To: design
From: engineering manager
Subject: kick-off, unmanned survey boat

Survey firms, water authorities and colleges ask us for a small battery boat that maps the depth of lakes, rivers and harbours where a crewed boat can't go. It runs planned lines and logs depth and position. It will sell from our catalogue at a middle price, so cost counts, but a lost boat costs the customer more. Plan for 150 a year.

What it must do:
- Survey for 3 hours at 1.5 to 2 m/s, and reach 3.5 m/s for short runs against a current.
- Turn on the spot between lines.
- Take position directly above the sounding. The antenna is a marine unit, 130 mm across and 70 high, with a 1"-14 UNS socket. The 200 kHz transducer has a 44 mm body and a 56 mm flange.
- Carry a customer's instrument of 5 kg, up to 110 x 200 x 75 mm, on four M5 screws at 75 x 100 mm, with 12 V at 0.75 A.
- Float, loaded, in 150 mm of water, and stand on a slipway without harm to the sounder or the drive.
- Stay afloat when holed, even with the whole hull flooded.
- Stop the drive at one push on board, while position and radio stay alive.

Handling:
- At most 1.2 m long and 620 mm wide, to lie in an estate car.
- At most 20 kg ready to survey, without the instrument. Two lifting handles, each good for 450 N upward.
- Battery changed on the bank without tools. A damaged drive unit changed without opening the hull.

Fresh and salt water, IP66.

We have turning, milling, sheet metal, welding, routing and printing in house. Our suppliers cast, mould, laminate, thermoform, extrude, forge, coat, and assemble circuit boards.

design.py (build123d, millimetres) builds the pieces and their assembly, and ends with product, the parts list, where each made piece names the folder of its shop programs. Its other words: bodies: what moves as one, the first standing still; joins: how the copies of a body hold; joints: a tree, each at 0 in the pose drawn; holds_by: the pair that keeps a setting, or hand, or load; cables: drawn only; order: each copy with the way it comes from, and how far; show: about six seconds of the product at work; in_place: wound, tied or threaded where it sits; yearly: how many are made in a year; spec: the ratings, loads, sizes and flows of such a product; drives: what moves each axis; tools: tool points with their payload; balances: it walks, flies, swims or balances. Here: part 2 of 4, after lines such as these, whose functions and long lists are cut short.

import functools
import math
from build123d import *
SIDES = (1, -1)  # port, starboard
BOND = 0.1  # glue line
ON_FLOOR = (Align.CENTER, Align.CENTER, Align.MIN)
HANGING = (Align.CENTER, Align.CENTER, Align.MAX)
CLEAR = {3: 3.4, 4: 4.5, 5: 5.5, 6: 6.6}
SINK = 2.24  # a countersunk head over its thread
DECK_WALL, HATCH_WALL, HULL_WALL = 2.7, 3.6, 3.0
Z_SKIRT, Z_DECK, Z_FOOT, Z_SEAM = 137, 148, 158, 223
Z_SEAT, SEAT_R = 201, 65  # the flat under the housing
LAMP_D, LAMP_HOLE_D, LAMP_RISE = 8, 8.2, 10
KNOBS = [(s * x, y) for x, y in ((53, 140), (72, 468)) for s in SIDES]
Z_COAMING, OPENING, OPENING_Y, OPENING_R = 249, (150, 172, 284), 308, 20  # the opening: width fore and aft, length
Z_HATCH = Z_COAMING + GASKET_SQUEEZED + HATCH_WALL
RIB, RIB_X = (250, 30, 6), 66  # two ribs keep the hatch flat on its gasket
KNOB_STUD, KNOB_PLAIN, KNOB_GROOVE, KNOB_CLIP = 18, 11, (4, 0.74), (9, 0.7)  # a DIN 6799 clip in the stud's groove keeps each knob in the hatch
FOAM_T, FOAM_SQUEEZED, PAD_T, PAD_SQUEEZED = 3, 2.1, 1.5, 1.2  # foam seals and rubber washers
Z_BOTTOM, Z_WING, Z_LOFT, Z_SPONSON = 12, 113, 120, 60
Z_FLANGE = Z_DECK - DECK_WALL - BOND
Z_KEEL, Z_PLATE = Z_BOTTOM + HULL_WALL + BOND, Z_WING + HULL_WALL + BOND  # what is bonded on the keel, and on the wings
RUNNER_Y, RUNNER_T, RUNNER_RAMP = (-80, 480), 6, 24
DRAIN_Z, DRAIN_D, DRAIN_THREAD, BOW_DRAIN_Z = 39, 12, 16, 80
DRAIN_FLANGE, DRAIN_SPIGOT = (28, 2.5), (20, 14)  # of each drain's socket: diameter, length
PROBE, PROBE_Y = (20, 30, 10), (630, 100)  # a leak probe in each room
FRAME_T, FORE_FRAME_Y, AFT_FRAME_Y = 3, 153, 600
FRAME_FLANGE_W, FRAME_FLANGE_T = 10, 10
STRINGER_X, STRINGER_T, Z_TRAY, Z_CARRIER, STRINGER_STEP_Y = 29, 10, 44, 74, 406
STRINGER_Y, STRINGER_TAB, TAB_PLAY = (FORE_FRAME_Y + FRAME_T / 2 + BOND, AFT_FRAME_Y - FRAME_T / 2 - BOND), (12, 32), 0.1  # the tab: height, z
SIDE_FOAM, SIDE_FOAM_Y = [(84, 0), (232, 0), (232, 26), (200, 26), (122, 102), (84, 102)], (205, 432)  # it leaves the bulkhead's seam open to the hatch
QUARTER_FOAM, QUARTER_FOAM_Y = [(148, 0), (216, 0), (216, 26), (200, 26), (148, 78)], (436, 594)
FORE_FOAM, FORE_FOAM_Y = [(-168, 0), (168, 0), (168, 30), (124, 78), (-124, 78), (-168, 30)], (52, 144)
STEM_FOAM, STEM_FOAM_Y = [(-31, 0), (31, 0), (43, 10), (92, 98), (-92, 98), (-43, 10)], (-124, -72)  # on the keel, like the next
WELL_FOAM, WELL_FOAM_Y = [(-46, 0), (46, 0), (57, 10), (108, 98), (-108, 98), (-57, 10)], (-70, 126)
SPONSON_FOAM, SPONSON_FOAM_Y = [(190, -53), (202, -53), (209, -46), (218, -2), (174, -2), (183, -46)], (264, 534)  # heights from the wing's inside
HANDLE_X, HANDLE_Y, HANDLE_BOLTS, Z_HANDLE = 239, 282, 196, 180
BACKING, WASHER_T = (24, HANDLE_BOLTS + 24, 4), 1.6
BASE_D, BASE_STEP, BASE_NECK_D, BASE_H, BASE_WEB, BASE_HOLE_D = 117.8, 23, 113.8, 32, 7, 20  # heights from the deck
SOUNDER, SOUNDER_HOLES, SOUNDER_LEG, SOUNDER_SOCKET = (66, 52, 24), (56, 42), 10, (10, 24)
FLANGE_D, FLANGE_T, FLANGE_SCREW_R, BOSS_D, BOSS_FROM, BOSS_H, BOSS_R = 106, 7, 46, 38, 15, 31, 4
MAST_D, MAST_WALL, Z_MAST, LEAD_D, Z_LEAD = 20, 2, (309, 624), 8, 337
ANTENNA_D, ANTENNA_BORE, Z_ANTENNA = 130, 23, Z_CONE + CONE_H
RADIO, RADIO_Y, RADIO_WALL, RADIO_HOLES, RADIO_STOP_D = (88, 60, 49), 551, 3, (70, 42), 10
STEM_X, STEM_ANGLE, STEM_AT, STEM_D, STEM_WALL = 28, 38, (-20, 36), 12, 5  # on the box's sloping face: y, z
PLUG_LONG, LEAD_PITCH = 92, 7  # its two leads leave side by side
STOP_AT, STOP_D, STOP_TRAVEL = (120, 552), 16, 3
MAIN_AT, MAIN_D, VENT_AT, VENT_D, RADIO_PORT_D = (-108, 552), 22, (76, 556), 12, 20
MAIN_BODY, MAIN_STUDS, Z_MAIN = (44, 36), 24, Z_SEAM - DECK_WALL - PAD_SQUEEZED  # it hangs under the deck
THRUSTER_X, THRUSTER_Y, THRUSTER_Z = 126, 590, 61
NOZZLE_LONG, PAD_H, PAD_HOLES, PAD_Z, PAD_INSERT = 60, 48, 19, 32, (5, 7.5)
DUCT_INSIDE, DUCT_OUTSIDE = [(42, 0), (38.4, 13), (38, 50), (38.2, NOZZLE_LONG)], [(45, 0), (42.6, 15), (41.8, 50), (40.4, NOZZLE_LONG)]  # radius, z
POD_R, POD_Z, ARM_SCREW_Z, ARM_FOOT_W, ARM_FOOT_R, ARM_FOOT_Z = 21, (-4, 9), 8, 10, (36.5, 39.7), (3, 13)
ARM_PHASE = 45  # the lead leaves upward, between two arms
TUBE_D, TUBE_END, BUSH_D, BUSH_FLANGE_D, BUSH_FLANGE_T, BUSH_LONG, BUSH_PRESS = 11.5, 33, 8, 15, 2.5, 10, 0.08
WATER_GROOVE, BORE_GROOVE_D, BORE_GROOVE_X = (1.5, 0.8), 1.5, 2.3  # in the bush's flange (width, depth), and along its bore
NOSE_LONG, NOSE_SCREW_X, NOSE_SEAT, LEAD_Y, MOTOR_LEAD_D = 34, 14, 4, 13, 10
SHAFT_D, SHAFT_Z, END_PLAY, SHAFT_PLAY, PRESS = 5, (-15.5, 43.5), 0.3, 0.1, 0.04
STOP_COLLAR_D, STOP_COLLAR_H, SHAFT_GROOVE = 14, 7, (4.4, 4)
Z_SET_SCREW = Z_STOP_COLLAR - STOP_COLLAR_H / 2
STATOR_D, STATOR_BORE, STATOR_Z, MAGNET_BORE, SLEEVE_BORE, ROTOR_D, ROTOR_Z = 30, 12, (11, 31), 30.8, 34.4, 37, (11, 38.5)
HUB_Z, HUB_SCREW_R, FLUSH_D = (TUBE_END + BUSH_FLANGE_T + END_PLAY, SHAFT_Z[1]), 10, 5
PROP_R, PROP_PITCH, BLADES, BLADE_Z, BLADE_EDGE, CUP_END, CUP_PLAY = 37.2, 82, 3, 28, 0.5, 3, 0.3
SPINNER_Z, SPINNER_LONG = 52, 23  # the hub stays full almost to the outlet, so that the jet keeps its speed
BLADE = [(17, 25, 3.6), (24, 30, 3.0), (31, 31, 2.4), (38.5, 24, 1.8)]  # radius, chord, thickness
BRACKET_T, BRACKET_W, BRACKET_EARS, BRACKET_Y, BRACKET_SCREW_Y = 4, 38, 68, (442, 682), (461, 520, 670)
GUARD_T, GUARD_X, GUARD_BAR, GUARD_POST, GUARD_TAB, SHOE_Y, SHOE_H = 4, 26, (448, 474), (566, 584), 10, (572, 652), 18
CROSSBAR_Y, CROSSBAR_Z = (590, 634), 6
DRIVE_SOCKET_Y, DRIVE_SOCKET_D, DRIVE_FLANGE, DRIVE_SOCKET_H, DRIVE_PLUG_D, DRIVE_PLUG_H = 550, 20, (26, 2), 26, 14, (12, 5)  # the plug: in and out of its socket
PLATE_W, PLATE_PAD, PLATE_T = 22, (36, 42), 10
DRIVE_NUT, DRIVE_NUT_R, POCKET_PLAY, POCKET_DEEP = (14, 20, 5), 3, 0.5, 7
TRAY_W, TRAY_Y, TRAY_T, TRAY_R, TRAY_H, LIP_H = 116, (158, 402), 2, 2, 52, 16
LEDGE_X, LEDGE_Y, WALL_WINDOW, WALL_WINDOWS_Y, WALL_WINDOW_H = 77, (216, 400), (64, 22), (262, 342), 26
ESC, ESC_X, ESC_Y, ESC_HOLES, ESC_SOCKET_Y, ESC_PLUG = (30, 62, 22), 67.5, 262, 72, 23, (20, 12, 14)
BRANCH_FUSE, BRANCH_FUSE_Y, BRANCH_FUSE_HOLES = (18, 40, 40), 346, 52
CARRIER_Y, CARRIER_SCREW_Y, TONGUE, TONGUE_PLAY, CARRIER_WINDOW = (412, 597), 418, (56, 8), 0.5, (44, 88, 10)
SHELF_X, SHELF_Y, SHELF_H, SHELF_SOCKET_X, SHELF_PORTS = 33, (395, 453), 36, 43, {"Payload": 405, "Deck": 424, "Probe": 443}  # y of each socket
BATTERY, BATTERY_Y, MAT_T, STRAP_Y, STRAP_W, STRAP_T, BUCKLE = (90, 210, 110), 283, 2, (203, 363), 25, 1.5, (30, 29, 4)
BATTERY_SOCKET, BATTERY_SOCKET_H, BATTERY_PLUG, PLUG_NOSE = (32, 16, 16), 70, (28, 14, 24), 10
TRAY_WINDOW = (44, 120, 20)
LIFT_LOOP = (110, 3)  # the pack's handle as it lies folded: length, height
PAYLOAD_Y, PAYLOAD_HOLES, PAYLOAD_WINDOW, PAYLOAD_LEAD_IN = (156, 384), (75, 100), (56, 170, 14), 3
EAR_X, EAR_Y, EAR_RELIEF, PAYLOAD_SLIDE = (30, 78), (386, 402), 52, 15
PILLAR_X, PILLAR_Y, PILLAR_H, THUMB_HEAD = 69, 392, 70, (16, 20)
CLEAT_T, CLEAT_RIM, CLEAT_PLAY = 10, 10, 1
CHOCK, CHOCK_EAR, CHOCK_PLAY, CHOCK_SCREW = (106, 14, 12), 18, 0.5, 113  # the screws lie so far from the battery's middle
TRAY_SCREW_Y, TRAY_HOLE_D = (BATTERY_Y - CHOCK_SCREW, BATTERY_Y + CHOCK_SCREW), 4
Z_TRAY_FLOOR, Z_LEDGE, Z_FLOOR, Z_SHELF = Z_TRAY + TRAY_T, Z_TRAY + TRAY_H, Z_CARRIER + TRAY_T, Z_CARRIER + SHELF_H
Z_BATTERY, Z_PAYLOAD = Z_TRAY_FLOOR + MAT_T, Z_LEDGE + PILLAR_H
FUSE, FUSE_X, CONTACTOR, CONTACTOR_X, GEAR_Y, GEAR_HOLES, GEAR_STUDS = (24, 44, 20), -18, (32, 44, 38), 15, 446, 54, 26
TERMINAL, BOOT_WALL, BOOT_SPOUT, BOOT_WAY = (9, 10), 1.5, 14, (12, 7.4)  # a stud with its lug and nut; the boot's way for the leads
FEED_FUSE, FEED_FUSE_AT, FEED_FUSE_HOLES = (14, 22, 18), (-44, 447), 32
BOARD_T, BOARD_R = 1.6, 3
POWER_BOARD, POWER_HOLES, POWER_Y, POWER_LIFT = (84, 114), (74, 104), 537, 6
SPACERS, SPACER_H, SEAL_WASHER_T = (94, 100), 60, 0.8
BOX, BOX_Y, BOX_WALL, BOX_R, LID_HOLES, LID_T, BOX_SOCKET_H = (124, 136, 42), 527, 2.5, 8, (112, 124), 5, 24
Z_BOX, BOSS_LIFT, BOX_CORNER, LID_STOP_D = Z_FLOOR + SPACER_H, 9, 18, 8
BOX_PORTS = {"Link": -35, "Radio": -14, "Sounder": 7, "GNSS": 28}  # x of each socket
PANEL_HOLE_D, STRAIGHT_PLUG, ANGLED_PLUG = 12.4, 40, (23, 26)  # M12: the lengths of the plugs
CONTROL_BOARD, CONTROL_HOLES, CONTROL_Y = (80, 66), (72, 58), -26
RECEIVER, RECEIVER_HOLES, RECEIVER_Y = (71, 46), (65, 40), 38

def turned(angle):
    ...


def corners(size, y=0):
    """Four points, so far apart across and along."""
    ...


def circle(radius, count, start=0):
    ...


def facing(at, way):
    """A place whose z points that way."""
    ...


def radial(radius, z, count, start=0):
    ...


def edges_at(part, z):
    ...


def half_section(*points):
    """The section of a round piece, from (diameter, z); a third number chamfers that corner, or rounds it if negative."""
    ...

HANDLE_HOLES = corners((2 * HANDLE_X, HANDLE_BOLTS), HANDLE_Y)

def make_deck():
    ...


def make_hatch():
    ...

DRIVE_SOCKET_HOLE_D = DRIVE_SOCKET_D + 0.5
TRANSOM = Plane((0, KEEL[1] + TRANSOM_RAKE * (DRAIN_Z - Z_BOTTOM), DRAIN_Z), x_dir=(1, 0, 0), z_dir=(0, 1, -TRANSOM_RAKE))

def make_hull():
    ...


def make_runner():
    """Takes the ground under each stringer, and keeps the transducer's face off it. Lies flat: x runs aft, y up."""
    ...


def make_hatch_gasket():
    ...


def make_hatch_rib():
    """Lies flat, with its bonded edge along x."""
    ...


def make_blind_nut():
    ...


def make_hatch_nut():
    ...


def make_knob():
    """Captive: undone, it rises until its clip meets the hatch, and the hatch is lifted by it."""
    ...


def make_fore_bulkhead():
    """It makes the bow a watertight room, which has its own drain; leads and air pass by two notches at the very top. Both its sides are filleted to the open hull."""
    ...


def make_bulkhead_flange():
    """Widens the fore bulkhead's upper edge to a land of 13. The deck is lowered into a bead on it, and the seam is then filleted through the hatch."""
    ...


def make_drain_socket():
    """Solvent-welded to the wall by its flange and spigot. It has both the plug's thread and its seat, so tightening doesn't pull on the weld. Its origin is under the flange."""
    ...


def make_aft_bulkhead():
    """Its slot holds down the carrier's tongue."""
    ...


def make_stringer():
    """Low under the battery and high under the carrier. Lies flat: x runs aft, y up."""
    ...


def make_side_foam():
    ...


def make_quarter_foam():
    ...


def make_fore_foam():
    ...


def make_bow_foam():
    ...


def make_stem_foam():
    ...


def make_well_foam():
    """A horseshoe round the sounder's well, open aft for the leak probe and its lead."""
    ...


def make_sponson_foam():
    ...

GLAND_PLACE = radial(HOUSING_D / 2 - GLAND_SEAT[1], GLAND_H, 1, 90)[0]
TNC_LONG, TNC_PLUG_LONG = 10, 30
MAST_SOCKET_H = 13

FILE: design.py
def make_antenna_dome():
    with BuildPart() as dome:
        with BuildSketch(Plane.XZ) as section:
            with BuildLine():
                crown = ThreePointArc((43, 59), (22, 66), (0, 68))
                Polyline(crown @ 1, (0, 29), (24, 29), (24, 16), (ANTENNA_D / 2, 16), (ANTENNA_D / 2, 31), (59, 33), crown @ 0)
            make_face()
            fillet(section.vertices().sort_by_distance((43, 59, 0))[0], 6)
            fillet(section.vertices().sort_by_distance((ANTENNA_D / 2, 31, 0))[0], 2)
        revolve(axis=Axis.Z)
    return dome.part


def make_sounder():
    """A cased module on four legs; its socket reaches down through the base."""
    with BuildPart() as module:
        with BuildSketch(Plane.XY.offset(SOUNDER_LEG)):
            RectangleRounded(*SOUNDER[:2], 5)
        extrude(amount=3)
        with Locations((0, 0, SOUNDER_LEG)):
            Box(SOUNDER[0] - 20, SOUNDER[1], SOUNDER[2], align=ON_FLOOR)
            Cylinder(SOUNDER_SOCKET[0] / 2, SOUNDER_SOCKET[1], align=HANGING)
        with Locations(corners(SOUNDER_HOLES)):
            Cylinder(4, SOUNDER_LEG, align=ON_FLOOR)
            Hole(CLEAR[3] / 2)
    return module.part


def make_transducer_plug():
    return round_unit((SOUNDER_SOCKET[0], -6), (14, -6, 0.5), (14, 14), (9, 24), (0, 24), (0, 0), (SOUNDER_SOCKET[0], 0))


def cased(width, length, height):
    """A small sealed unit."""
    with BuildPart() as unit:
        with BuildSketch():
            RectangleRounded(width, length, 3)
        extrude(amount=height)
        chamfer(edges_at(unit, height), 1)
    return unit.part


# ---------------------------------------------------------------- deck fittings

STEM_WAY = Vector(0, -turned(STEM_ANGLE)[0], turned(STEM_ANGLE)[1])
STEM_FACE = Plane((0, *STEM_AT), x_dir=(1, 0, 0), z_dir=STEM_WAY)


def make_radio_box():
    """Open below, on four stops that set the squeeze of its seal; the aerial and the sensor socket stand on its sloping face."""
    width, length, height = RADIO
    with BuildPart() as box:
        for wall, face, mode in ((0, 0, Mode.ADD), (RADIO_WALL, STEM_WALL, Mode.SUBTRACT)):
            with BuildPart(mode=mode) as shape:
                with BuildSketch():
                    RectangleRounded(width - 2 * wall, length - 2 * wall, 10 - wall)
                extrude(amount=height - wall)
                fillet(edges_at(shape, height - wall), 8 - wall)
                split(bisect_by=STEM_FACE.offset(-face), keep=Keep.BOTTOM)
        with BuildSketch():
            with Locations(corners((RADIO_HOLES[0] + 2, RADIO_HOLES[1] + 2))):
                RectangleRounded(13, 13, 6)
        extrude(amount=12)
        with Locations(corners(RADIO_HOLES)):
            Cylinder(RADIO_STOP_D / 2, FOAM_SQUEEZED, align=HANGING)
            Hole(5 / 2, 8)
        with Locations(STEM_FACE.location), GridLocations(2 * STEM_X, 1, 2, 1):
            Hole(STEM_D / 2 + 0.2, STEM_WALL + 0.5)
    return box.part


def make_radio_seal():
    with BuildPart() as seal:
        with BuildSketch():
            RectangleRounded(*RADIO[:2], 10)
            RectangleRounded(RADIO[0] - 36, RADIO[1] - 16, 6, mode=Mode.SUBTRACT)
            with Locations(corners(RADIO_HOLES)):
                Circle(RADIO_STOP_D / 2 + 0.2, mode=Mode.SUBTRACT)
        extrude(amount=FOAM_T)
    return seal.part


def round_unit(*section):
    with BuildPart() as unit:
        revolve(half_section(*section), Axis.Z)
    return unit.part


def make_aerial():
    with BuildPart() as aerial:
        revolve(half_section((0, -9), (STEM_D, -9), (STEM_D, 0), (17, 0), (16, 30), (12, 42), (7, 56), (6, 96), (0, 96)), Axis.Z)
        with Locations((0, 0, 98)):
            Sphere(7)
    return aerial.part


def make_socket():
    return round_unit((0, -9), (STEM_D, -9), (STEM_D, 0), (19, 0), (19, 3), (14, 3), (14, 12), (0, 12))


def make_plug():
    """Moulded on both leads, which leave its flat tail side by side."""
    with BuildPart() as plug:
        add(round_unit((14, 3), (20, 3, 1), (20, 20), (18, 22), (17, 48), (15, 54), (0, 54), (0, 12), (14, 12)))
        with BuildSketch(Plane.XY.offset(54)):
            SlotOverall(14, 13, rotation=90)
        with BuildSketch(Plane.XY.offset(PLUG_LONG)):
            SlotCenterToCenter(LEAD_PITCH, 9, rotation=90)
        loft()
    return plug.part


def make_lamp():
    return round_unit((0, -14), (LAMP_D, -14), (LAMP_D, 0), (13, 0), (13, 2), (11, 2), (11, 7, -4.5), (0, 7))


def make_stop_body():
    return round_unit((0, -32), (STOP_D - 2, -32), (STOP_D - 2, -12), (STOP_D, -12), (STOP_D, 0), (27, 0), (27, 4, 1), (19, 4), (19, 10), (10.2, 10), (10.2, 0), (0, 0))


def make_stop_button():
    return round_unit((0, STOP_TRAVEL), (10, STOP_TRAVEL), (10, 10 + STOP_TRAVEL), (24, 10 + STOP_TRAVEL, -2), (24, 23, -5), (10, 24), (8, 28, -1), (0, 28))


def make_main_switch():
    """Its neck passes up through the deck; a rib parts its two studs."""
    body, long = MAIN_BODY
    with BuildPart() as switch:
        revolve(half_section((0, -long), (body, -long, 2), (body, 0, 1), (MAIN_D, 0), (MAIN_D, 12), (0, 12)), Axis.Z)
        with Locations((0, 0, 12)):
            Box(19, 6, 12, align=ON_FLOOR)
        with Locations((0, 0, -long)):
            Box(body - 8, 2, 14, align=HANGING)
            with GridLocations(1, MAIN_STUDS, 1, 2):
                Cylinder(TERMINAL[0] / 2, TERMINAL[1], align=HANGING)
    return switch.part


def make_vent():
    return round_unit((0, -10), (VENT_D, -10), (VENT_D, 0), (18, 0), (18, 7, -2), (0, 7))


def make_drain_plug():
    with BuildPart() as plug:
        revolve(half_section((0, -DRAIN_THREAD), (DRAIN_D, -DRAIN_THREAD), (DRAIN_D, 0), (20, 0), (20, 3, 1), (0, 3)), Axis.Z)
        Box(16, 4, 10, align=ON_FLOOR)
    return plug.part


# ---------------------------------------------------------------- thrusters


def ogive(radius, z, long):
    """The section of a cone that is full at z and closes to a point long further on."""
    with BuildSketch(Plane.XZ) as section:
        with BuildLine():
            flank = Bezier((radius, z), (radius - 0.3, z + 0.65 * long), (0, z + long))
            Polyline(flank @ 1, (0, z), flank @ 0)
        make_face()
    return section.sketch


PAD_SCREWS = corners((PAD_HOLES, PAD_HOLES), PAD_Z)  # x, z
PAD_BOSS_D, ARM_SCREW_R, ARM_SCREW_HOLE_D = 9.4, 44, 3.2
ARM_SCREWS = radial(ARM_SCREW_R, ARM_SCREW_Z, 4, ARM_PHASE)


def duct_face(points):
    """The solid within one face of the duct: a bell mouth, a drafted throat and the outlet."""
    lip, start, end, outlet = points
    with BuildPart() as solid:
        with BuildSketch(Plane.XZ):
            with BuildLine():
                throat = Line(end, start)
                TangentArc(start, lip, tangent=throat % 1)
                Polyline(lip, (0, 0), (0, NOZZLE_LONG), outlet, end)
            make_face()
        revolve(axis=Axis.Z)
    return solid.part


def nozzle_moulding():
    """The duct with its four ribbed bosses; it is open astern, so the propeller comes off on the boat."""
    with BuildPart() as nozzle:
        add(duct_face(DUCT_OUTSIDE))
        with BuildSketch(Plane((0, PAD_H, PAD_Z), x_dir=(1, 0, 0), z_dir=(0, -1, 0))):
            Rectangle(PAD_HOLES + 2, PAD_HOLES + 2)
            Rectangle(PAD_HOLES - 2, PAD_HOLES - 2, mode=Mode.SUBTRACT)
            with Locations(corners((PAD_HOLES, PAD_HOLES))):
                Circle(PAD_BOSS_D / 2)
        extrude(amount=9, taper=-1)
        with BuildSketch(Plane.XY.offset(2)), PolarLocations(ARM_SCREW_R - 1.94, 4, ARM_PHASE):
            Rectangle(4, 8)
        extrude(amount=ARM_FOOT_Z[1] - 2, taper=0.6)  # lands for the screws' heads
        add(duct_face(DUCT_INSIDE), mode=Mode.SUBTRACT)
        with BuildSketch(), PolarLocations(ARM_FOOT_R[1] - 2.8, 4, ARM_PHASE):
            Rectangle(6, ARM_FOOT_W + 0.6)
        extrude(amount=ARM_FOOT_Z[1], taper=0.6, mode=Mode.SUBTRACT)  # seats for the arms
        with Locations([facing((x, PAD_H, z), (0, 1, 0)) for x, z in PAD_SCREWS]):
            Hole(PAD_INSERT[0] / 2, PAD_INSERT[1])
    return nozzle.part


def make_nozzle():
    with BuildPart() as nozzle:
        add(nozzle_moulding())
        with Locations(ARM_SCREWS):
            Hole(ARM_SCREW_HOLE_D / 2, 6)
    return nozzle.part


def make_stator_base():
    """Four swept arms round the bearing tube; the stator is bonded on the tube in a jig that centres it on the reamed bore.
    Its lead, with the plug already on it, is laid into the open slot from the side."""
    with BuildPart() as arm:
        with BuildSketch(Plane.YZ.offset(POD_R - 2)):
            with Locations((0, 3)):
                Ellipse(2.8, 6.5)
        with BuildSketch(Plane.YZ.offset(ARM_FOOT_R[0] + 0.5)):
            with Locations((0, ARM_SCREW_Z)):
                Ellipse(3, 4.8)
        loft()
        with Locations((ARM_FOOT_R[0], 0, ARM_FOOT_Z[0])):
            Box(ARM_FOOT_R[1] - ARM_FOOT_R[0], ARM_FOOT_W, ARM_FOOT_Z[1] - ARM_FOOT_Z[0], align=(Align.MIN, Align.CENTER, Align.MIN))
        chamfer(arm.edges().filter_by(Axis.Y).group_by(Axis.Z)[-1].sort_by(Axis.X)[-1], 0.6)
    with BuildPart() as base:
        revolve(half_section((BUSH_D, POD_Z[0], 0.3), (2 * POD_R, POD_Z[0]), (2 * POD_R, POD_Z[1]), (2 * POD_R - 5, POD_Z[1]), (2 * POD_R - 5, 6), (STATOR_BORE + 3, 6),
                             (STATOR_BORE + 3, STATOR_Z[0]), (TUBE_D, STATOR_Z[0]), (TUBE_D, TUBE_END, 0.4), (BUSH_D, TUBE_END, 0.3)), Axis.Z)
        with PolarLocations(0, 4, ARM_PHASE):
            add(arm.part)
        with Locations(radial(ARM_FOOT_R[1], ARM_SCREW_Z, 4, ARM_PHASE)):
            Hole(2.3 / 2, 10)
        with GridLocations(2 * NOSE_SCREW_X, 1, 2, 1):
            Hole(2.3 / 2, 7)
        with BuildSketch(Plane.XY.offset(POD_Z[0])):
            SlotCenterPoint((0, POD_R), (0, LEAD_Y), MOTOR_LEAD_D + 0.6)
        extrude(amount=POD_Z[1] - POD_Z[0], mode=Mode.SUBTRACT)
    return base.part


def make_nose_cone():
    """From its rim forward, along -z; the motor lead leaves by the slot."""
    with BuildPart() as nose:
        revolve(ogive(POD_R, 0, -NOSE_LONG), Axis.Z)
        revolve(ogive(POD_R - 2.5, 0, 5 - NOSE_LONG), Axis.Z, mode=Mode.SUBTRACT)
        with GridLocations(2 * NOSE_SCREW_X, 1, 2, 1):
            Cylinder(5, 20, align=HANGING)
        add(revolve(ogive(POD_R + 5, 0, -NOSE_LONG - 6), Axis.Z, mode=Mode.PRIVATE) - revolve(ogive(POD_R, 0, -NOSE_LONG), Axis.Z, mode=Mode.PRIVATE), mode=Mode.SUBTRACT)
        with Locations([facing((side * NOSE_SCREW_X, 0, -NOSE_LONG), (0, 0, -1)) for side in SIDES]):
            CounterBoreHole(3.2 / 2, 6.4 / 2, NOSE_LONG - NOSE_SEAT, NOSE_LONG)
        with BuildSketch(Plane.XZ.offset(MOTOR_LEAD_D / 2 + 1 - LEAD_Y)):
            SlotOverall(54, MOTOR_LEAD_D + 1, rotation=90)
        extrude(amount=-POD_R, mode=Mode.SUBTRACT)
    return nose.part


def make_bush():
    """Water is its lubricant: it comes along the groove in the bore, and is flung out through the four in the thrust face."""
    with BuildPart() as bush:
        revolve(half_section((SHAFT_D, 0), (BUSH_FLANGE_D, 0), (BUSH_FLANGE_D, BUSH_FLANGE_T),
                             (BUSH_D + BUSH_PRESS, BUSH_FLANGE_T), (BUSH_D + BUSH_PRESS, BUSH_LONG, 0.3), (SHAFT_D, BUSH_LONG)), Axis.Z)
        with PolarLocations(0, 2, angular_range=180):
            Box(2 * BUSH_FLANGE_D, *WATER_GROOVE, align=ON_FLOOR, mode=Mode.SUBTRACT)
        with Locations((BORE_GROOVE_X, 0)):
            Hole(BORE_GROOVE_D / 2)
    return bush.part


SHAFT_JOURNAL, SHAFT_SEAT = SHAFT_D - SHAFT_PLAY, SHAFT_D + PRESS


def make_shaft():
    """The rotor hub is pressed on the knurl at its after end; the collar's set screw bears in the groove."""
    root, wide = SHAFT_GROOVE
    fore, aft = Z_SET_SCREW - wide / 2, Z_SET_SCREW + wide / 2
    with BuildPart() as shaft:
        revolve(half_section((0, SHAFT_Z[0]), (SHAFT_JOURNAL, SHAFT_Z[0], 0.4), (SHAFT_JOURNAL, fore), (root, fore), (root, aft), (SHAFT_JOURNAL, aft),
                             (SHAFT_JOURNAL, HUB_Z[0]), (SHAFT_SEAT, HUB_Z[0] + 0.5), (SHAFT_SEAT, SHAFT_Z[1]), (0, SHAFT_Z[1])), Axis.Z)
    return shaft.part


def make_shaft_collar():
    with BuildPart() as collar:
        revolve(half_section((SHAFT_D, 0), (STOP_COLLAR_D, 0), (STOP_COLLAR_D, STOP_COLLAR_H, 0.4), (SHAFT_D, STOP_COLLAR_H)), Axis.Z)
        with Locations(radial(STOP_COLLAR_D / 2, STOP_COLLAR_H / 2, 1, -90)):
            Hole(3 / 2, STOP_COLLAR_D / 2)
    return collar.part


HUB_SCREWS, FLUSH_HOLES = circle(HUB_SCREW_R, 2), circle(HUB_SCREW_R, 2, 90)


def make_rotor_hub():
    """Drawn at its place along the shaft; its spigot is bonded into the magnet sleeve, and two holes let water flush the motor."""
    spigot = SLEEVE_BORE - 0.06
    with BuildPart() as hub:
        revolve(half_section((SHAFT_D, HUB_Z[0]), (spigot, HUB_Z[0], 0.4), (spigot, ROTOR_Z[1]), (ROTOR_D, ROTOR_Z[1]), (ROTOR_D, HUB_Z[1]), (SHAFT_D, HUB_Z[1])), Axis.Z)
        with Locations(HUB_SCREWS):
            Hole(3 / 2)
        with Locations(FLUSH_HOLES):
            Hole(FLUSH_D / 2)
    return hub.part


def make_stator():
    """Twelve wound teeth, potted."""
    long = STATOR_Z[1] - STATOR_Z[0]
    with BuildPart() as stator:
        with BuildSketch():
            Circle(STATOR_D / 2)
            with PolarLocations(STATOR_D / 2, 12, 15):
                Rectangle(6, 1.4, mode=Mode.SUBTRACT)
            Circle(STATOR_BORE / 2, mode=Mode.SUBTRACT)
        extrude(amount=long)
        with BuildSketch(Plane.XY.offset(-2)):
            with PolarLocations(11, 12):
                RectangleRounded(5, 4, 1)
        extrude(amount=long + 4)
    return stator.part


def make_magnet_ring():
    """Fourteen magnets in a steel sleeve."""
    with BuildPart() as ring:
        with BuildSketch():
            Circle(ROTOR_D / 2)
            Circle(MAGNET_BORE / 2, mode=Mode.SUBTRACT)
            with PolarLocations(MAGNET_BORE / 2, 14):
                Rectangle(3, 1.2, mode=Mode.SUBTRACT)
        extrude(amount=ROTOR_Z[1] - ROTOR_Z[0])
        with Locations((0, 0, STATOR_Z[1] - STATOR_Z[0])):
            Cylinder(SLEEVE_BORE / 2, 10, align=ON_FLOOR, mode=Mode.SUBTRACT)
    return ring.part


@functools.cache
def make_port_propeller():
    """Three left-handed blades of constant pitch on a cup that slips over the rotor and ends in a spinner; drawn at its place along the shaft."""
    with BuildPart() as blade:
        for r, chord, thick in BLADE:
            pitch_angle = math.degrees(math.atan(PROP_PITCH / (2 * math.pi * r)))
            with BuildSketch(Plane((r, 0, BLADE_Z), x_dir=(0, *turned(-pitch_angle)), z_dir=(1, 0, 0))):
                with BuildLine():
                    back = ThreePointArc((-chord / 2, BLADE_EDGE), (0, thick / 2), (chord / 2, BLADE_EDGE))
                    face = ThreePointArc((chord / 2, -BLADE_EDGE), (0, -thick / 2), (-chord / 2, -BLADE_EDGE))
                    TangentArc(back @ 1, face @ 0, tangent=back % 1)
                    TangentArc(face @ 1, back @ 0, tangent=face % 1)
                make_face()
        loft()
        Cylinder(PROP_R, 2 * NOZZLE_LONG, rotation=(0, 0, 180), mode=Mode.INTERSECT)
    with BuildPart() as prop:
        revolve(half_section((0, ROTOR_Z[0]), (2 * POD_R, ROTOR_Z[0]), (2 * POD_R, SPINNER_Z), (0, SPINNER_Z)), Axis.Z)
        revolve(ogive(POD_R, SPINNER_Z, SPINNER_LONG), Axis.Z)
        with PolarLocations(0, BLADES, 60):
            add(blade.part)
        with Locations(facing((0, 0, ROTOR_Z[0]), (0, 0, -1))):
            CounterSinkHole(ROTOR_D / 2 + CUP_PLAY, ROTOR_D / 2 + CUP_PLAY + 0.5, HUB_Z[1] - ROTOR_Z[0], 90)
        with Locations([(x, y, SPINNER_Z + SPINNER_LONG) for x, y in HUB_SCREWS]):
            CounterBoreHole(CLEAR[3] / 2, 7 / 2, SPINNER_Z + SPINNER_LONG - HUB_Z[1] - CUP_END)
        with Locations(FLUSH_HOLES):
            Hole(FLUSH_D / 2)
    return prop.part


def make_starboard_propeller():
    with BuildPart() as prop:
        add(make_port_propeller())
        mirror(about=Plane.XZ, mode=Mode.REPLACE)
    return prop.part


Z_BRACKET = Z_WING - BRACKET_T
BRACKET_PADS = [(x, THRUSTER_Y + z) for x, z in PAD_SCREWS]
GUARD_TAB_Y = [sum(GUARD_BAR) / 2, sum(GUARD_POST) / 2]


def make_bracket():
    """Lies under the wing; slots in its four ears locate the guards. y as in the boat."""
    with BuildPart() as bracket:
        with BuildSketch():
            with Locations((0, sum(BRACKET_Y) / 2)):
                RectangleRounded(BRACKET_W, BRACKET_Y[1] - BRACKET_Y[0], 8)
            for (fore, aft), y in zip((GUARD_BAR, GUARD_POST), GUARD_TAB_Y):
                with Locations((0, y)):
                    RectangleRounded(BRACKET_EARS, aft - fore + 12, 5)
                    with GridLocations(2 * GUARD_X, 1, 2, 1):
                        Rectangle(GUARD_T + 2 * TAB_PLAY, GUARD_TAB + 2 * TAB_PLAY, mode=Mode.SUBTRACT)
            with Locations([(0, y) for y in BRACKET_SCREW_Y]):
                Circle(CLEAR[5] / 2, mode=Mode.SUBTRACT)
            with Locations((0, DRIVE_SOCKET_Y)):
                Circle(DRIVE_FLANGE[0] / 2 + 0.5, mode=Mode.SUBTRACT)
        extrude(amount=BRACKET_T)
        with Locations([(x, y, BRACKET_T) for x, y in BRACKET_PADS]):
            CounterSinkHole(CLEAR[4] / 2, SINK * 4 / 2, BRACKET_T, 90)
    return bracket.part


def make_guard():
    """Edge-on to the flow, a raked bar and a post meet in the shoe, which leads weed under the nozzle and takes the ground. Lies flat: x runs aft, y up."""
    (bar_fore, bar_aft), (post_fore, post_aft), (toe, heel) = GUARD_BAR, GUARD_POST, SHOE_Y
    crotch = Z_BRACKET * (1 - (post_fore - bar_aft) / (toe - bar_fore))
    with BuildPart() as guard:
        with BuildSketch() as frame:
            Polygon((toe, 0), (heel, 0), (heel, SHOE_H), (post_aft, SHOE_H), (post_aft, Z_BRACKET), (post_fore, Z_BRACKET), (post_fore, crotch), (bar_aft, Z_BRACKET),
                    (bar_fore, Z_BRACKET), align=None)
            for corner, radius in (((post_fore, crotch), 4), ((post_aft, SHOE_H), 5), ((heel, SHOE_H), 4), ((heel, 0), 12), ((toe, 0), 40)):
                fillet(frame.vertices().sort_by_distance((*corner, 0))[0], radius)
            with Locations([(y, Z_BRACKET) for y in GUARD_TAB_Y]):
                Rectangle(GUARD_TAB, BRACKET_T - 0.5, align=(Align.CENTER, Align.MIN))
        extrude(amount=GUARD_T)
    return guard.part


def make_crossbar():
    """Lies flat between the shoes of two guards, edge-on to the flow, and makes a frame of them."""
    with BuildPart() as bar:
        Box(2 * GUARD_X - GUARD_T, CROSSBAR_Y[1] - CROSSBAR_Y[0], GUARD_T, align=ON_FLOOR)
    return bar.part


BRACKET_SCREWS = [(0, y) for y in BRACKET_SCREW_Y]


def drive_nut_outline(play=0):
    with BuildSketch() as outline:
        RectangleRounded(DRIVE_NUT[0] + 2 * play, DRIVE_NUT[1] + 2 * play, DRIVE_NUT_R + play)
    return outline.sketch


def make_drive_nut():
    """A tapped plate on the hull's inside: its screw clamps the hull against the bracket, whatever the hull's thickness."""
    with BuildPart() as nut:
        extrude(drive_nut_outline(), DRIVE_NUT[2])
        Hole(5 / 2)
    return nut.part


def drive_plate_blank():
    with BuildPart() as blank:
        with BuildSketch():
            with Locations((0, (BRACKET_SCREW_Y[0] + BRACKET_SCREW_Y[-1]) / 2)):
                Rectangle(PLATE_W, BRACKET_SCREW_Y[-1] - BRACKET_SCREW_Y[0])
            with Locations(*BRACKET_SCREWS, (0, DRIVE_SOCKET_Y)):
                RectangleRounded(*PLATE_PAD, 8)
            with Locations((0, DRIVE_SOCKET_Y)):
                Circle(DRIVE_SOCKET_HOLE_D / 2, mode=Mode.SUBTRACT)
        extrude(amount=PLATE_T)
    return blank.part


def make_drive_plate():
    """Solvent-welded into the wing over the three nuts. Its blind pockets keep them from turning, and shut the screws' holes off from the boat without a seal. y as in the boat."""
    with BuildPart() as plate:
        add(drive_plate_blank())
        with BuildSketch(), Locations(BRACKET_SCREWS):
            add(drive_nut_outline(POCKET_PLAY))
        extrude(amount=POCKET_DEEP, mode=Mode.SUBTRACT)
    return plate.part


def make_drive_socket():
    """Put in from below; its origin is the face that presses its washer on the hull."""
    flange, thick = DRIVE_FLANGE
    deep = DRIVE_PLUG_H[0] - thick
    return round_unit((DRIVE_PLUG_D, -thick), (flange, -thick, 0.5), (flange, 0), (DRIVE_SOCKET_D, 0), (DRIVE_SOCKET_D, DRIVE_SOCKET_H, 1),
                      (0, DRIVE_SOCKET_H), (0, deep), (DRIVE_PLUG_D, deep))


def make_drive_plug():
    """Moulded on the motor's lead; its origin is the socket's mouth."""
    inside, outside = DRIVE_PLUG_H
    with BuildPart() as plug:
        revolve(half_section((0, 0), (DRIVE_PLUG_D, 0), (DRIVE_PLUG_D, inside, 0.7), (0, inside)), Axis.Z)
        with BuildSketch():
            RegularPolygon(19 / 2, 6, major_radius=False)
        extrude(amount=-outside)
    return plug.part


# ---------------------------------------------------------------- tray and electrics

TRAY_SCREWS = [(side * STRINGER_X, y) for y in TRAY_SCREW_Y for side in SIDES]
ESC_SCREWS = corners((2 * ESC_X, ESC_HOLES), ESC_Y)
GEAR_SCREWS = [(x, y + end * holes / 2) for x, y, holes in ((FUSE_X, GEAR_Y, GEAR_HOLES), (CONTACTOR_X, GEAR_Y, GEAR_HOLES), (*FEED_FUSE_AT, FEED_FUSE_HOLES)) for end in SIDES]
BRANCH_FUSE_SCREWS = corners((2 * ESC_X, BRANCH_FUSE_HOLES), BRANCH_FUSE_Y)
PILLARS = [(side * PILLAR_X, PILLAR_Y) for side in SIDES]
CLINCH_HOLE = {3: 4.2, 4: 5.4, 5: 6.4}
LEDGE_HOLES = [(CLINCH_HOLE[3], ESC_SCREWS + BRANCH_FUSE_SCREWS), (CLINCH_HOLE[5], PILLARS)]
SHELF_SOCKETS = [(SHELF_SOCKET_X, y) for y in SHELF_PORTS.values()]
CARRIER_SCREWS = [(side * STRINGER_X, CARRIER_SCREW_Y) for side in SIDES]
CARRIER_NUTS = GEAR_SCREWS + corners(SPACERS, BOX_Y)


def plain_floor(width, fore, aft):
    """A flat so wide; y as in the boat."""
    with BuildSketch() as floor, Locations((0, fore)):
        Rectangle(width, aft - fore, align=(Align.CENTER, Align.MIN))
    return floor.sketch


def tray_floor(width):
    with BuildSketch() as floor:
        add(plain_floor(width, *TRAY_Y))
        with Locations([(side * (BATTERY[0] + STRAP_T) / 2, y) for y in STRAP_Y for side in SIDES]):
            SlotOverall(STRAP_W + 1.5, STRAP_T + 0.7, rotation=90, mode=Mode.SUBTRACT)
        with Locations(TRAY_SCREWS):
            Circle(TRAY_HOLE_D / 2, mode=Mode.SUBTRACT)
        with Locations((0, BATTERY_Y)):
            RectangleRounded(*TRAY_WINDOW, mode=Mode.SUBTRACT)
    return floor.sketch


def payload_floor(width):
    """Two ears reach out to the pillars, and leave the battery's plug free between them; their slots are open forward."""
    (inner, outer), (fore, aft), root = EAR_X, EAR_Y, PAYLOAD_Y[1]
    with BuildSketch() as ear:
        Polygon((inner, root), (EAR_RELIEF, root), (EAR_RELIEF, fore), (outer, fore), (outer, aft), (inner, aft), align=None)
        fillet(ear.vertices().group_by(Axis.Y)[-1], 4)
        SlotCenterPoint((PILLAR_X, fore), (PILLAR_X, PILLAR_Y), CLEAR[5], mode=Mode.SUBTRACT)
    with BuildSketch() as floor:
        add([plain_floor(width, *PAYLOAD_Y), ear.sketch, ear.sketch.mirror(Plane.YZ)])
        with Locations(corners(PAYLOAD_HOLES, BATTERY_Y)):
            Circle(CLEAR[5] / 2, mode=Mode.SUBTRACT)
        with Locations((0, BATTERY_Y)):
            RectangleRounded(*PAYLOAD_WINDOW, mode=Mode.SUBTRACT)
    return floor.sketch


def carrier_floor(width):
    """The flat of the carrier, so wide, with its tongue; y as in the boat."""
    with BuildSketch() as floor:
        add(plain_floor(width, *CARRIER_Y))
        with Locations((0, CARRIER_Y[1])):
            Rectangle(*TONGUE, align=(Align.CENTER, Align.MIN))
        chamfer(floor.vertices().group_by(Axis.Y)[-1], 3)
        for d, places in ((CLEAR[4], CARRIER_SCREWS), (CLINCH_HOLE[4], CARRIER_NUTS), (CLINCH_HOLE[3], corners(POWER_HOLES, POWER_Y))):
            with Locations(places):
                Circle(d / 2, mode=Mode.SUBTRACT)
        with Locations((0, POWER_Y)):
            RectangleRounded(*CARRIER_WINDOW, mode=Mode.SUBTRACT)
    return floor.sketch


def channel(floor, fore, aft, high):
    """That floor with both sides folded up."""
    flat = TRAY_W - 2 * (TRAY_R + TRAY_T)
    with BuildPart() as folded:
        with BuildSketch(Plane.XZ.offset(-fore)) as section:
            Rectangle(TRAY_W, high, align=(Align.CENTER, Align.MIN))
            fillet(section.vertices().group_by(Axis.Y)[0], TRAY_R + TRAY_T)
            with Locations((0, TRAY_T)):
                RectangleRounded(TRAY_W - 2 * TRAY_T, 2 * high, TRAY_R, align=(Align.CENTER, Align.MIN), mode=Mode.SUBTRACT)
            Rectangle(flat, 2 * high, mode=Mode.SUBTRACT)
        extrude(amount=fore - aft)
        extrude(floor(flat), TRAY_T)
    return folded.part


def make_tray():
    """Each side rises to a ledge under the open hatch, which carries a speed controller, its fuse and a pillar of the payload tray."""
    (fore, aft), wall, knee = LEDGE_Y, TRAY_W / 2, TRAY_H - TRAY_T - TRAY_R
    with BuildPart() as ledge:
        with Locations((wall, fore, LIP_H)):
            Box(TRAY_T, aft - fore, knee - LIP_H, align=(Align.MAX, Align.MIN, Align.MIN))
        revolve(ledge.faces().sort_by(Axis.Z)[-1], Axis((wall + TRAY_R, 0, knee), (0, 1, 0)), 90)
        extrude(ledge.faces().sort_by(Axis.X)[-1], LEDGE_X - wall - TRAY_R)
    with BuildPart() as tray:
        add([channel(tray_floor, *TRAY_Y, LIP_H), ledge.part, ledge.part.mirror(Plane.YZ)])
        with BuildSketch(Plane.YZ), Locations([(y, WALL_WINDOW_H) for y in WALL_WINDOWS_Y]):
            SlotOverall(*WALL_WINDOW)
        extrude(amount=wall, both=True, mode=Mode.SUBTRACT)
        for d, places in LEDGE_HOLES:
            with Locations([(x, y, TRAY_H) for x, y in places]):
                Hole(d / 2, TRAY_T)
    return tray.part


def make_payload_tray():
    """An instrument 110 x 200 x 75 is screwed to it from below on the bench (four M5), and stays on it. Its fore end lies in the cleat, and two thumb screws clamp its ears:
    with these loosened it slides aft and lifts out, and the battery's buckles lie open."""
    with BuildPart() as tray:
        add(channel(payload_floor, *PAYLOAD_Y, LIP_H))
        chamfer(edges_at(tray, LIP_H).filter_by(Axis.X).group_by(Axis.Y)[0], PAYLOAD_LEAD_IN)
    return tray.part


def make_cleat():
    """Bonded on the fore bulkhead, with the payload tray as its gauge. Lies flat, with the tray's seat along x."""
    width, high = TRAY_W + 2 * CLEAT_PLAY, LIP_H + CLEAT_PLAY
    with BuildPart() as cleat:
        with BuildSketch(), Locations((0, high / 2)):
            RectangleRounded(width + 2 * CLEAT_RIM, high + 2 * CLEAT_RIM, CLEAT_RIM)
            RectangleRounded(width, high, CLEAT_PLAY, mode=Mode.SUBTRACT)
        extrude(amount=CLEAT_T)
    return cleat.part


def make_carrier():
    """It is wired on the bench, before the box goes over the power board; the boat's small leads plug into the shelf on its port side, under the open hatch.
    With its leads off and two screws out it slides forward over the speed controllers, and lifts out."""
    (fore, aft), wall, knee = SHELF_Y, TRAY_W / 2, SHELF_H - TRAY_T - TRAY_R
    edge = wall - TRAY_T - TRAY_R
    with BuildPart() as shelf:
        with Locations((wall, CARRIER_Y[0], LIP_H)):
            Box(TRAY_T, aft - CARRIER_Y[0], knee - LIP_H, align=(Align.MAX, Align.MIN, Align.MIN))
        revolve(shelf.faces().sort_by(Axis.Z)[-1], Axis((edge, 0, knee), (0, -1, 0)), 90)
        with Locations((SHELF_X, fore, SHELF_H)):
            Box(edge - SHELF_X, aft - fore, TRAY_T, align=(Align.MIN, Align.MIN, Align.MAX))
        with Locations([(x, y, SHELF_H) for x, y in SHELF_SOCKETS]):
            Hole(PANEL_HOLE_D / 2, TRAY_T)
    with BuildPart() as carrier:
        add([channel(carrier_floor, *CARRIER_Y, LIP_H), shelf.part])
    return carrier.part


def make_battery_mat():
    with BuildPart() as mat:
        with BuildSketch():
            RectangleRounded(BATTERY[0] - 6, BATTERY[1] - 6, 6)
            RectangleRounded(*TRAY_WINDOW, mode=Mode.SUBTRACT)
        extrude(amount=MAT_T)
    return mat.part

CHOCK_HOLES = [(side * STRINGER_X, CHOCK_SCREW) for side in SIDES]


def make_chock():
    """Takes one end of the battery; its origin is under the battery's middle."""
    width, wide, thick = CHOCK
    with BuildPart() as chock:
        with BuildSketch():
            with Locations((0, BATTERY[1] / 2 + CHOCK_PLAY + (wide - CHOCK_EAR) / 2)):
                RectangleRounded(width, wide + CHOCK_EAR, 3)
            Rectangle(BATTERY[0] + 2 * CHOCK_PLAY, BATTERY[1] + 2 * CHOCK_PLAY, mode=Mode.SUBTRACT)
        extrude(amount=thick)
        with Locations(CHOCK_HOLES):
            Hole(TRAY_HOLE_D / 2, 2 * thick)
    return chock.part


def plug_nose(size, tight=0):
    """What enters the socket of a power plug of that size; two cut corners key it."""
    with BuildPart() as nose:
        with BuildSketch() as section:
            Rectangle(size[0] - 4 + tight, size[1] - 4 + tight)
            chamfer(section.vertices().group_by(Axis.X)[0], 2.5)
        extrude(amount=-PLUG_NOSE)
    return nose.part


def angled_power_plug(size):
    """It is pushed straight down, and its leads leave aft; the origin is the socket's mouth."""
    with BuildPart() as plug:
        add([cased(*size), plug_nose(size, PRESS)])
    return plug.part


BATTERY_MOUTH = Pos(0, (BATTERY[1] + BATTERY_SOCKET[1]) / 2, BATTERY_SOCKET_H)
ESC_MOUTH = Pos(0, ESC_SOCKET_Y, ESC[2])


def make_battery():
    """The shrouded socket on its after face also takes the charger; its strap handle lies flat."""
    long, high = LIFT_LOOP
    with BuildPart() as battery:
        Box(*BATTERY, align=ON_FLOOR)
        fillet(battery.edges().filter_by(Axis.Y), 5)
        with Locations(BATTERY_MOUTH):
            Box(*BATTERY_SOCKET, align=HANGING)
            add(plug_nose(BATTERY_PLUG), mode=Mode.SUBTRACT)
        with BuildSketch(Plane.YZ), Locations((0, BATTERY[2])):
            for out, mode in ((STRAP_T, Mode.ADD), (0, Mode.SUBTRACT)):
                SlotOverall(long + 2 * out, 2 * (high + out), mode=mode)
            Rectangle(long, high, align=(Align.CENTER, Align.MAX), mode=Mode.SUBTRACT)
        extrude(amount=STRAP_W / 2, both=True)
    return battery.part


def make_strap():
    """A loop through the tray and round the battery, with its buckle on top; the origin is under the tray."""
    high = Z_BATTERY + BATTERY[2] - Z_TRAY
    with BuildPart() as strap:
        with BuildSketch(Plane.XZ), Locations((0, high / 2)):
            for out, mode in ((STRAP_T, Mode.ADD), (0, Mode.SUBTRACT)):
                Rectangle(BATTERY[0] + 2 * out, high + 2 * out, mode=mode)
        extrude(amount=STRAP_W / 2, both=True)
        with Locations((0, 0, high + STRAP_T)):
            Box(*BUCKLE, align=ON_FLOOR)
    return strap.part


def eared(size, holes, thread):
    """A unit whose base has a screw ear at each end."""
    with BuildPart() as unit:
        with BuildSketch():
            SlotOverall(holes + 10, 12, rotation=90)
        extrude(amount=3)
        add(cased(*size))
        with GridLocations(1, holes, 1, 2):
            Hole(CLEAR[thread] / 2)
    return unit.part


def make_speed_controller():
    with BuildPart() as esc:
        add(eared(ESC, ESC_HOLES, 3))
        with Locations((0, ESC_SOCKET_Y - ESC_PLUG[1], ESC[2])), GridLocations(5, 1, 5, 1):
            Box(3, ESC[1], 7, align=(Align.CENTER, Align.MAX, Align.MAX), mode=Mode.SUBTRACT)
        with Locations(ESC_MOUTH):
            add(plug_nose(ESC_PLUG), mode=Mode.SUBTRACT)
    return esc.part


def switchgear(size):
    with BuildPart() as unit:
        add(eared(size, GEAR_HOLES, 4))
        with Locations((0, 0, size[2])), GridLocations(1, GEAR_STUDS, 1, 2):
            Cylinder(TERMINAL[0] / 2, TERMINAL[1], align=ON_FLOOR)
    return unit.part


def make_fuse():
    return switchgear(FUSE)


def make_feed_fuse():
    return eared(FEED_FUSE, FEED_FUSE_HOLES, 4)


def make_contactor():
    return switchgear(CONTACTOR)


def make_branch_fuse():
    """A holder moulded into the drive's red lead; its cap pulls off upward, and the fuse with the fingers."""
    return eared(BRANCH_FUSE, BRANCH_FUSE_HOLES, 3)


BOOT_D, BOOT_GRIP_D = BOOT_WAY[0] + 2 * BOOT_WALL, TERMINAL[0] - 0.4


def make_stud_boot():
    """Stretched over a stud's nut; the leads leave along x."""
    stud, high = TERMINAL
    with BuildPart() as boot:
        revolve(half_section((0, 0), (BOOT_D, 0), (BOOT_D, high + BOOT_WALL, -2), (0, high + BOOT_WALL)), Axis.Z)
        Box(BOOT_SPOUT, BOOT_D - 0.6, BOOT_WAY[1] + BOOT_WALL, align=(Align.MIN, Align.CENTER, Align.MIN))
        Box(BOOT_SPOUT, *BOOT_WAY, align=(Align.MIN, Align.CENTER, Align.MIN), mode=Mode.SUBTRACT)
        Cylinder(BOOT_GRIP_D / 2, high, align=ON_FLOOR, mode=Mode.SUBTRACT)
    return boot.part


def make_upright_boot():
    high = TERMINAL[1]
    return round_unit((BOOT_GRIP_D, 0), (BOOT_D, 0), (BOOT_D, high), (BOOT_WAY[1] + 2 * BOOT_WALL, high + 3), (BOOT_WAY[1], high + 3), (BOOT_WAY[1], high), (BOOT_GRIP_D, high))


def board(size, holes):
    with BuildPart() as laminate:
        with BuildSketch():
            RectangleRounded(*size, BOARD_R)
            with Locations(corners(holes)):
                Circle(3.2 / 2, mode=Mode.SUBTRACT)
        extrude(amount=BOARD_T)
    return laminate.part


def make_power_board():
    return board(POWER_BOARD, POWER_HOLES)


def make_control_board():
    return board(CONTROL_BOARD, CONTROL_HOLES)


def make_gnss_receiver():
    with BuildPart() as receiver:
        add(board(RECEIVER, RECEIVER_HOLES))
        Box(50, 36, 9, align=ON_FLOOR)
    return receiver.part


Z_LID = BOX[2] + FOAM_SQUEEZED
BOX_BOSSES = corners(CONTROL_HOLES, CONTROL_Y) + corners(RECEIVER_HOLES, RECEIVER_Y)
BOX_SOCKETS = {name: Pos(x, -BOX[1] / 2, BOX_SOCKET_H) * Plane.XZ.location for name, x in BOX_PORTS.items()}


def box_room(wall):
    """The plan of the room in the box, between its four corner posts."""
    with BuildSketch() as room:
        RectangleRounded(BOX[0] - 2 * wall, BOX[1] - 2 * wall, BOX_R - wall)
        with Locations(corners((LID_HOLES[0] + 4, LID_HOLES[1] + 4))):
            RectangleRounded(BOX_CORNER, BOX_CORNER, 4.5, mode=Mode.SUBTRACT)
    return room.sketch


def make_electronics_box():
    """Four stops on its rim set the squeeze of the lid's seal."""
    width, length, height = BOX
    with BuildPart() as box:
        with BuildSketch():
            RectangleRounded(width, length, BOX_R)
        extrude(amount=height)
        extrude(Plane.XY.offset(BOX_WALL) * box_room(BOX_WALL), height, mode=Mode.SUBTRACT)
        with Locations(BOX_BOSSES):
            Cylinder(4, BOSS_LIFT, align=ON_FLOOR)
        with Locations([(x, y, height) for x, y in corners(LID_HOLES)]):
            Cylinder(LID_STOP_D / 2, FOAM_SQUEEZED, align=ON_FLOOR)
        with Locations([(x, y, BOSS_LIFT) for x, y in BOX_BOSSES] + [(x, y, Z_LID) for x, y in corners(LID_HOLES)]):
            Hole(4 / 2, 7)
        with Locations(corners(SPACERS)):
            Hole(CLEAR[4] / 2, BOX_WALL)
        with Locations(*BOX_SOCKETS.values()):
            Hole(PANEL_HOLE_D / 2, BOX_WALL)
    return box.part


def make_panel_socket():
    return round_unit((0, -9), (12, -9), (12, 0), (18, 0), (18, 3, 0.5), (12, 3), (12, 13), (0, 13))


def make_straight_plug():
    return round_unit((12, 5), (15, 5, 0.5), (15, 28), (9, STRAIGHT_PLUG), (0, STRAIGHT_PLUG), (0, 13), (12, 13))


def make_socket_cap():
    return round_unit((12, 5), (15, 5, 0.5), (15, 16, 1), (0, 16), (0, 13), (12, 13))


def make_angled_plug():
    """Its lead leaves along y."""
    knee, arm = ANGLED_PLUG
    with BuildPart() as plug:
        add(round_unit((12, 5), (15, 5, 0.5), (15, knee + 7, 2), (0, knee + 7), (0, 13), (12, 13)))
        with Locations(facing((0, 0, knee), (0, 1, 0))):
            Cone(6, 4.5, arm, align=ON_FLOOR)
    return plug.part


def make_box_seal():
    with BuildPart() as seal:
        with BuildSketch():
            RectangleRounded(*BOX[:2], BOX_R)
            add(box_room(2 * BOX_WALL), mode=Mode.SUBTRACT)
            with Locations(corners(LID_HOLES)):
                Circle(LID_STOP_D / 2 + 0.1, mode=Mode.SUBTRACT)
        extrude(amount=FOAM_T)
    return seal.part


def make_box_lid():
    with BuildPart() as lid:
        with BuildSketch():
            RectangleRounded(*BOX[:2], BOX_R)
            with Locations(corners(LID_HOLES)):
                Circle(CLEAR[3] / 2, mode=Mode.SUBTRACT)
        extrude(amount=LID_T)
    return lid.part


# ---------------------------------------------------------------- standard parts


def screw(head, d, long):
    """Shank along -z from the face that bears; a hexagon socket in the head."""
    top, crown = {
        "cap": (d, [(1.5 * d + 1, 0), (1.5 * d + 1, d, 0.1 * d)]),
        "button": (0.55 * d, [(min(1.9 * d, 10.5), 0), (min(1.9 * d, 10.5), 0.08 * d), (1.55 * d, 0.3 * d), (0.8 * d, 0.55 * d)]),
        "pan": (0.83 * d, [(1.9 * d, 0), (1.9 * d, 0.83 * d, -0.3 * d)]),
        "sunk": (0, [(SINK * d, 0)]),
        "set": (0, []),
    }[head]
    tip = [(0.2 * d, -long), (d, 0.8 * d - long)] if head == "pan" else [(d, -long, 0.12 * d)]
    with BuildPart() as bolt:
        revolve(half_section((0, -long), *tip, (d, -0.62 * d if head == "sunk" else 0), *crown, (0, top)), Axis.Z)
        with BuildSketch(Plane.XY.offset(top)):
            RegularPolygon((0.38 if head == "cap" else 0.28) * d, 6, major_radius=False)
        extrude(amount=-0.45 * d, mode=Mode.SUBTRACT)
    return bolt.part


def hexagon(flats, high, bore):
    with BuildPart() as nut:
        with BuildSketch():
            RegularPolygon(flats / 2, 6, major_radius=False)
            Circle(bore / 2, mode=Mode.SUBTRACT)
        extrude(amount=high)
    return nut.part


def sleeve(bore, outside, low, high):
    return round_unit((bore, low), (outside, low), (outside, high), (bore, high))


def o_ring(bore, cord):
    with BuildPart() as ring:
        Torus((bore + cord) / 2, cord / 2)
    return ring.part


def make_gland():
    with BuildPart() as gland:
        revolve(half_section((7, -8), (12, -8), (12, 5.5), (16.8, 5.5), (16.8, 22, -4), (7, 22)), Axis.Z)
        add(hexagon(15, 3.5, 7))
    return gland.part


def make_knob_clip():
    outside, thick = KNOB_CLIP
    with BuildPart() as clip:
        with BuildSketch():
            Circle(outside / 2)
            Circle(KNOB_GROOVE[0] / 2, mode=Mode.SUBTRACT)
            Rectangle(outside, 3.3, align=(Align.MIN, Align.CENTER), mode=Mode.SUBTRACT)
        extrude(amount=thick)
    return clip.part


def clinch_nut(thread, shank, body, high):
    return round_unit((thread, -0.9), (shank, -0.9), (shank, 0), (body, 0), (body, high), (thread, high))


def spacer(thread, flats, high, deep):
    """A stud of 6 below, and a thread so deep above."""
    with BuildPart() as pillar:
        add(hexagon(flats, high, 1))
        Cylinder(thread / 2, 12, align=Align.CENTER)
        with Locations((0, 0, high)):
            Hole(thread / 2, deep)
    return pillar.part


def make_thumb_screw():
    head, high = THUMB_HEAD
    return round_unit((0, -12), (5, -12, 0.5), (5, 0), (10, 0), (10, high - 8), (head, high - 8, 0.5), (head, high, 0.5), (0, high))


# ---------------------------------------------------------------- places

FLIP = Rot(180, 0, 0)
THRUSTERS = [Location(Plane((side * THRUSTER_X, THRUSTER_Y, THRUSTER_Z), x_dir=(-1, 0, 0), z_dir=(0, 1, 0))) for side in SIDES]
WINGS = [Pos(side * THRUSTER_X, 0, 0) for side in SIDES]
HANDLES = [Pos(side * HANDLE_X, HANDLE_Y, 0) for side in SIDES]
RADIO_AT = Pos(0, RADIO_Y, Z_SEAM + FOAM_SQUEEZED)
AERIAL_AT, SOCKET_AT = (RADIO_AT * STEM_FACE.location * Pos(x, 0, 0) for x in (-STEM_X, STEM_X))
HOUSING_GLAND = Pos(0, 0, Z_SEAT) * GLAND_PLACE
MAST_SOCKET = radial(BOSS_D / 2, Z_LEAD, 1, 90)[0]
COAX_PLUGS = [MAST_SOCKET * Pos(0, 0, MAST_SOCKET_H), Pos(0, 0, Z_ANTENNA + ANTENNA_BORE - TNC_LONG) * FLIP]
BOX_AT = Pos(0, BOX_Y, Z_BOX)
BOX_PORT = {name: BOX_AT * place * Pos(0, 0, PAD_SQUEEZED) for name, place in BOX_SOCKETS.items()}
LINK_PLUG = BOX_PORT["Link"] * Rot(0, 0, 180)  # its lead goes down, the others' up
SHELF_PORT = {name: Pos(SHELF_SOCKET_X, y, Z_SHELF) for name, y in SHELF_PORTS.items()}
ON_BULKHEAD = FORE_FRAME_Y + FRAME_T / 2 + BOND  # the y of what is bonded on the fore bulkhead's after face
DRAINS = [TRANSOM.offset(BOND).location, facing((0, ON_BULKHEAD, BOW_DRAIN_Z), (0, 1, 0))]
BATTERY_AT, ESCS = Pos(0, BATTERY_Y, Z_BATTERY), [Pos(side * ESC_X, ESC_Y, Z_LEDGE) for side in SIDES]
FORE_STUD_Y, AFT_STUD_Y = GEAR_Y - GEAR_STUDS / 2, GEAR_Y + GEAR_STUDS / 2
PACK_STUD = Pos(FUSE_X, AFT_STUD_Y, Z_FLOOR + FUSE[2])
# The other heavy studs, each with its x along its lead
STUDS = {"fuse out": Pos(FUSE_X, FORE_STUD_Y, Z_FLOOR + FUSE[2]) * Rot(0, 0, 180),
         "contactor in": Pos(CONTACTOR_X, FORE_STUD_Y, Z_FLOOR + CONTACTOR[2]) * Rot(0, 0, 180),
         "contactor out": Pos(CONTACTOR_X, AFT_STUD_Y, Z_FLOOR + CONTACTOR[2]) * Rot(0, 0, 90),
         "switch in": Pos(MAIN_AT[0], MAIN_AT[1] + MAIN_STUDS / 2, Z_MAIN - MAIN_BODY[1]) * FLIP,
         "switch out": Pos(MAIN_AT[0], MAIN_AT[1] - MAIN_STUDS / 2, Z_MAIN - MAIN_BODY[1]) * Rot(0, 0, -90) * FLIP}
Z_BACKING, Z_SOUNDER, Z_DRIVE_SOCKET = Z_FLANGE - BACKING[2], Z_SEAT + BASE_H, Z_WING - PAD_SQUEEZED
Z_SOUNDER_SOCKET = Z_SOUNDER + SOUNDER_LEG - SOUNDER_SOCKET[1]


def on_wings(fore, aft):
    """For a section that lies along both wings."""
    return [Location(Plane((0, y, Z_PLATE), x_dir=(side, 0, 0), z_dir=(0, -side, 0))) for side, y in zip(SIDES, (aft, fore))]


def spots(points, z, shape, turn=Location()):
    return [Pos(x, y, z) * turn * shape for x, y in points]


def each(places, shapes):
    """Copies of these shapes at each of the places."""
    return [place * shape for place in places for shape in (shapes if isinstance(shapes, list) else [shapes])]


if __name__ == "__main__":
    insert, thin_nut, panel_socket = sleeve(4, 5, -8, 0), hexagon(17, 4, 12), make_panel_socket()
    angled_plug, straight_plug = make_angled_plug(), make_straight_plug()
    assembly = Compound(children=[
        Location() * make_hull(),  # Hull-1
        Location() * make_deck(),  # Deck-1
        Location() * make_hatch(),  # Hatch-1
        Pos(0, OPENING_Y, Z_COAMING) * make_hatch_gasket(),  # Hatch gasket-1
        *each([Pos(side * RIB_X - RIB[2] / 2, OPENING_Y, Z_HATCH - HATCH_WALL - BOND) * Plane.YZ.location for side in SIDES], make_hatch_rib()),  # Hatch rib
        *spots(KNOBS, Z_HATCH - HATCH_WALL, make_hatch_nut()),  # Hatch nut
        *spots(HANDLE_HOLES, Z_DECK, make_blind_nut()),  # Blind nut
        *each([Pos(x, y, Z_HATCH) * Rot(0, 0, angle) for (x, y), angle in zip(KNOBS, (25, -25, -50, 50))], make_knob()),  # Knob
        *spots(KNOBS, Z_HATCH - KNOB_PLAIN, make_knob_clip()),  # Knob clip
        Plane.XZ.offset(-FORE_FRAME_Y - FRAME_T / 2).location * make_fore_bulkhead(),  # Fore bulkhead-1
        Plane.XZ.offset(-ON_BULKHEAD - FRAME_FLANGE_T).location * make_bulkhead_flange(),  # Bulkhead flange-1
        Pos(0, ON_BULKHEAD + CLEAT_T, Z_PAYLOAD) * Plane.XZ.location * make_cleat(),  # Cleat-1
        Plane.XZ.offset(-AFT_FRAME_Y - FRAME_T / 2).location * make_aft_bulkhead(),  # Aft bulkhead-1
        *each([Pos(side * STRINGER_X - STRINGER_T / 2, 0, 0) * Plane.YZ.location for side in SIDES], make_stringer()),  # Stringer
        *each([Pos(side * STRINGER_X - RUNNER_T / 2, 0, 0) * Plane.YZ.location for side in SIDES], make_runner()),  # Runner
        *each(on_wings(*SIDE_FOAM_Y), make_side_foam()),  # Side foam
        *each(on_wings(*QUARTER_FOAM_Y), make_quarter_foam()),  # Quarter foam
        Pos(0, 0, Z_PLATE) * make_bow_foam(),  # Bow foam-1
        Pos(0, FORE_FOAM_Y[1], Z_PLATE) * Plane.XZ.location * make_fore_foam(),  # Fore foam-1
        Pos(0, STEM_FOAM_Y[1], Z_KEEL) * Plane.XZ.location * make_stem_foam(),  # Stem foam-1
        Pos(0, WELL_FOAM_Y[1], Z_KEEL) * Plane.XZ.location * make_well_foam(),  # Well foam-1
        *each(on_wings(*SPONSON_FOAM_Y), make_sponson_foam()),  # Sponson foam
        *each(DRAINS, make_drain_socket()),  # Drain socket
        *each(DRAINS, Pos(0, 0, DRAIN_FLANGE[1]) * sleeve(DRAIN_D, 20, 0, PAD_T)),  # Drain washer
        *each(DRAINS, Pos(0, 0, DRAIN_FLANGE[1] + PAD_SQUEEZED) * make_drain_plug()),  # Drain plug
        *spots([(0, y) for y in PROBE_Y], Z_KEEL, cased(*PROBE)),  # Leak probe
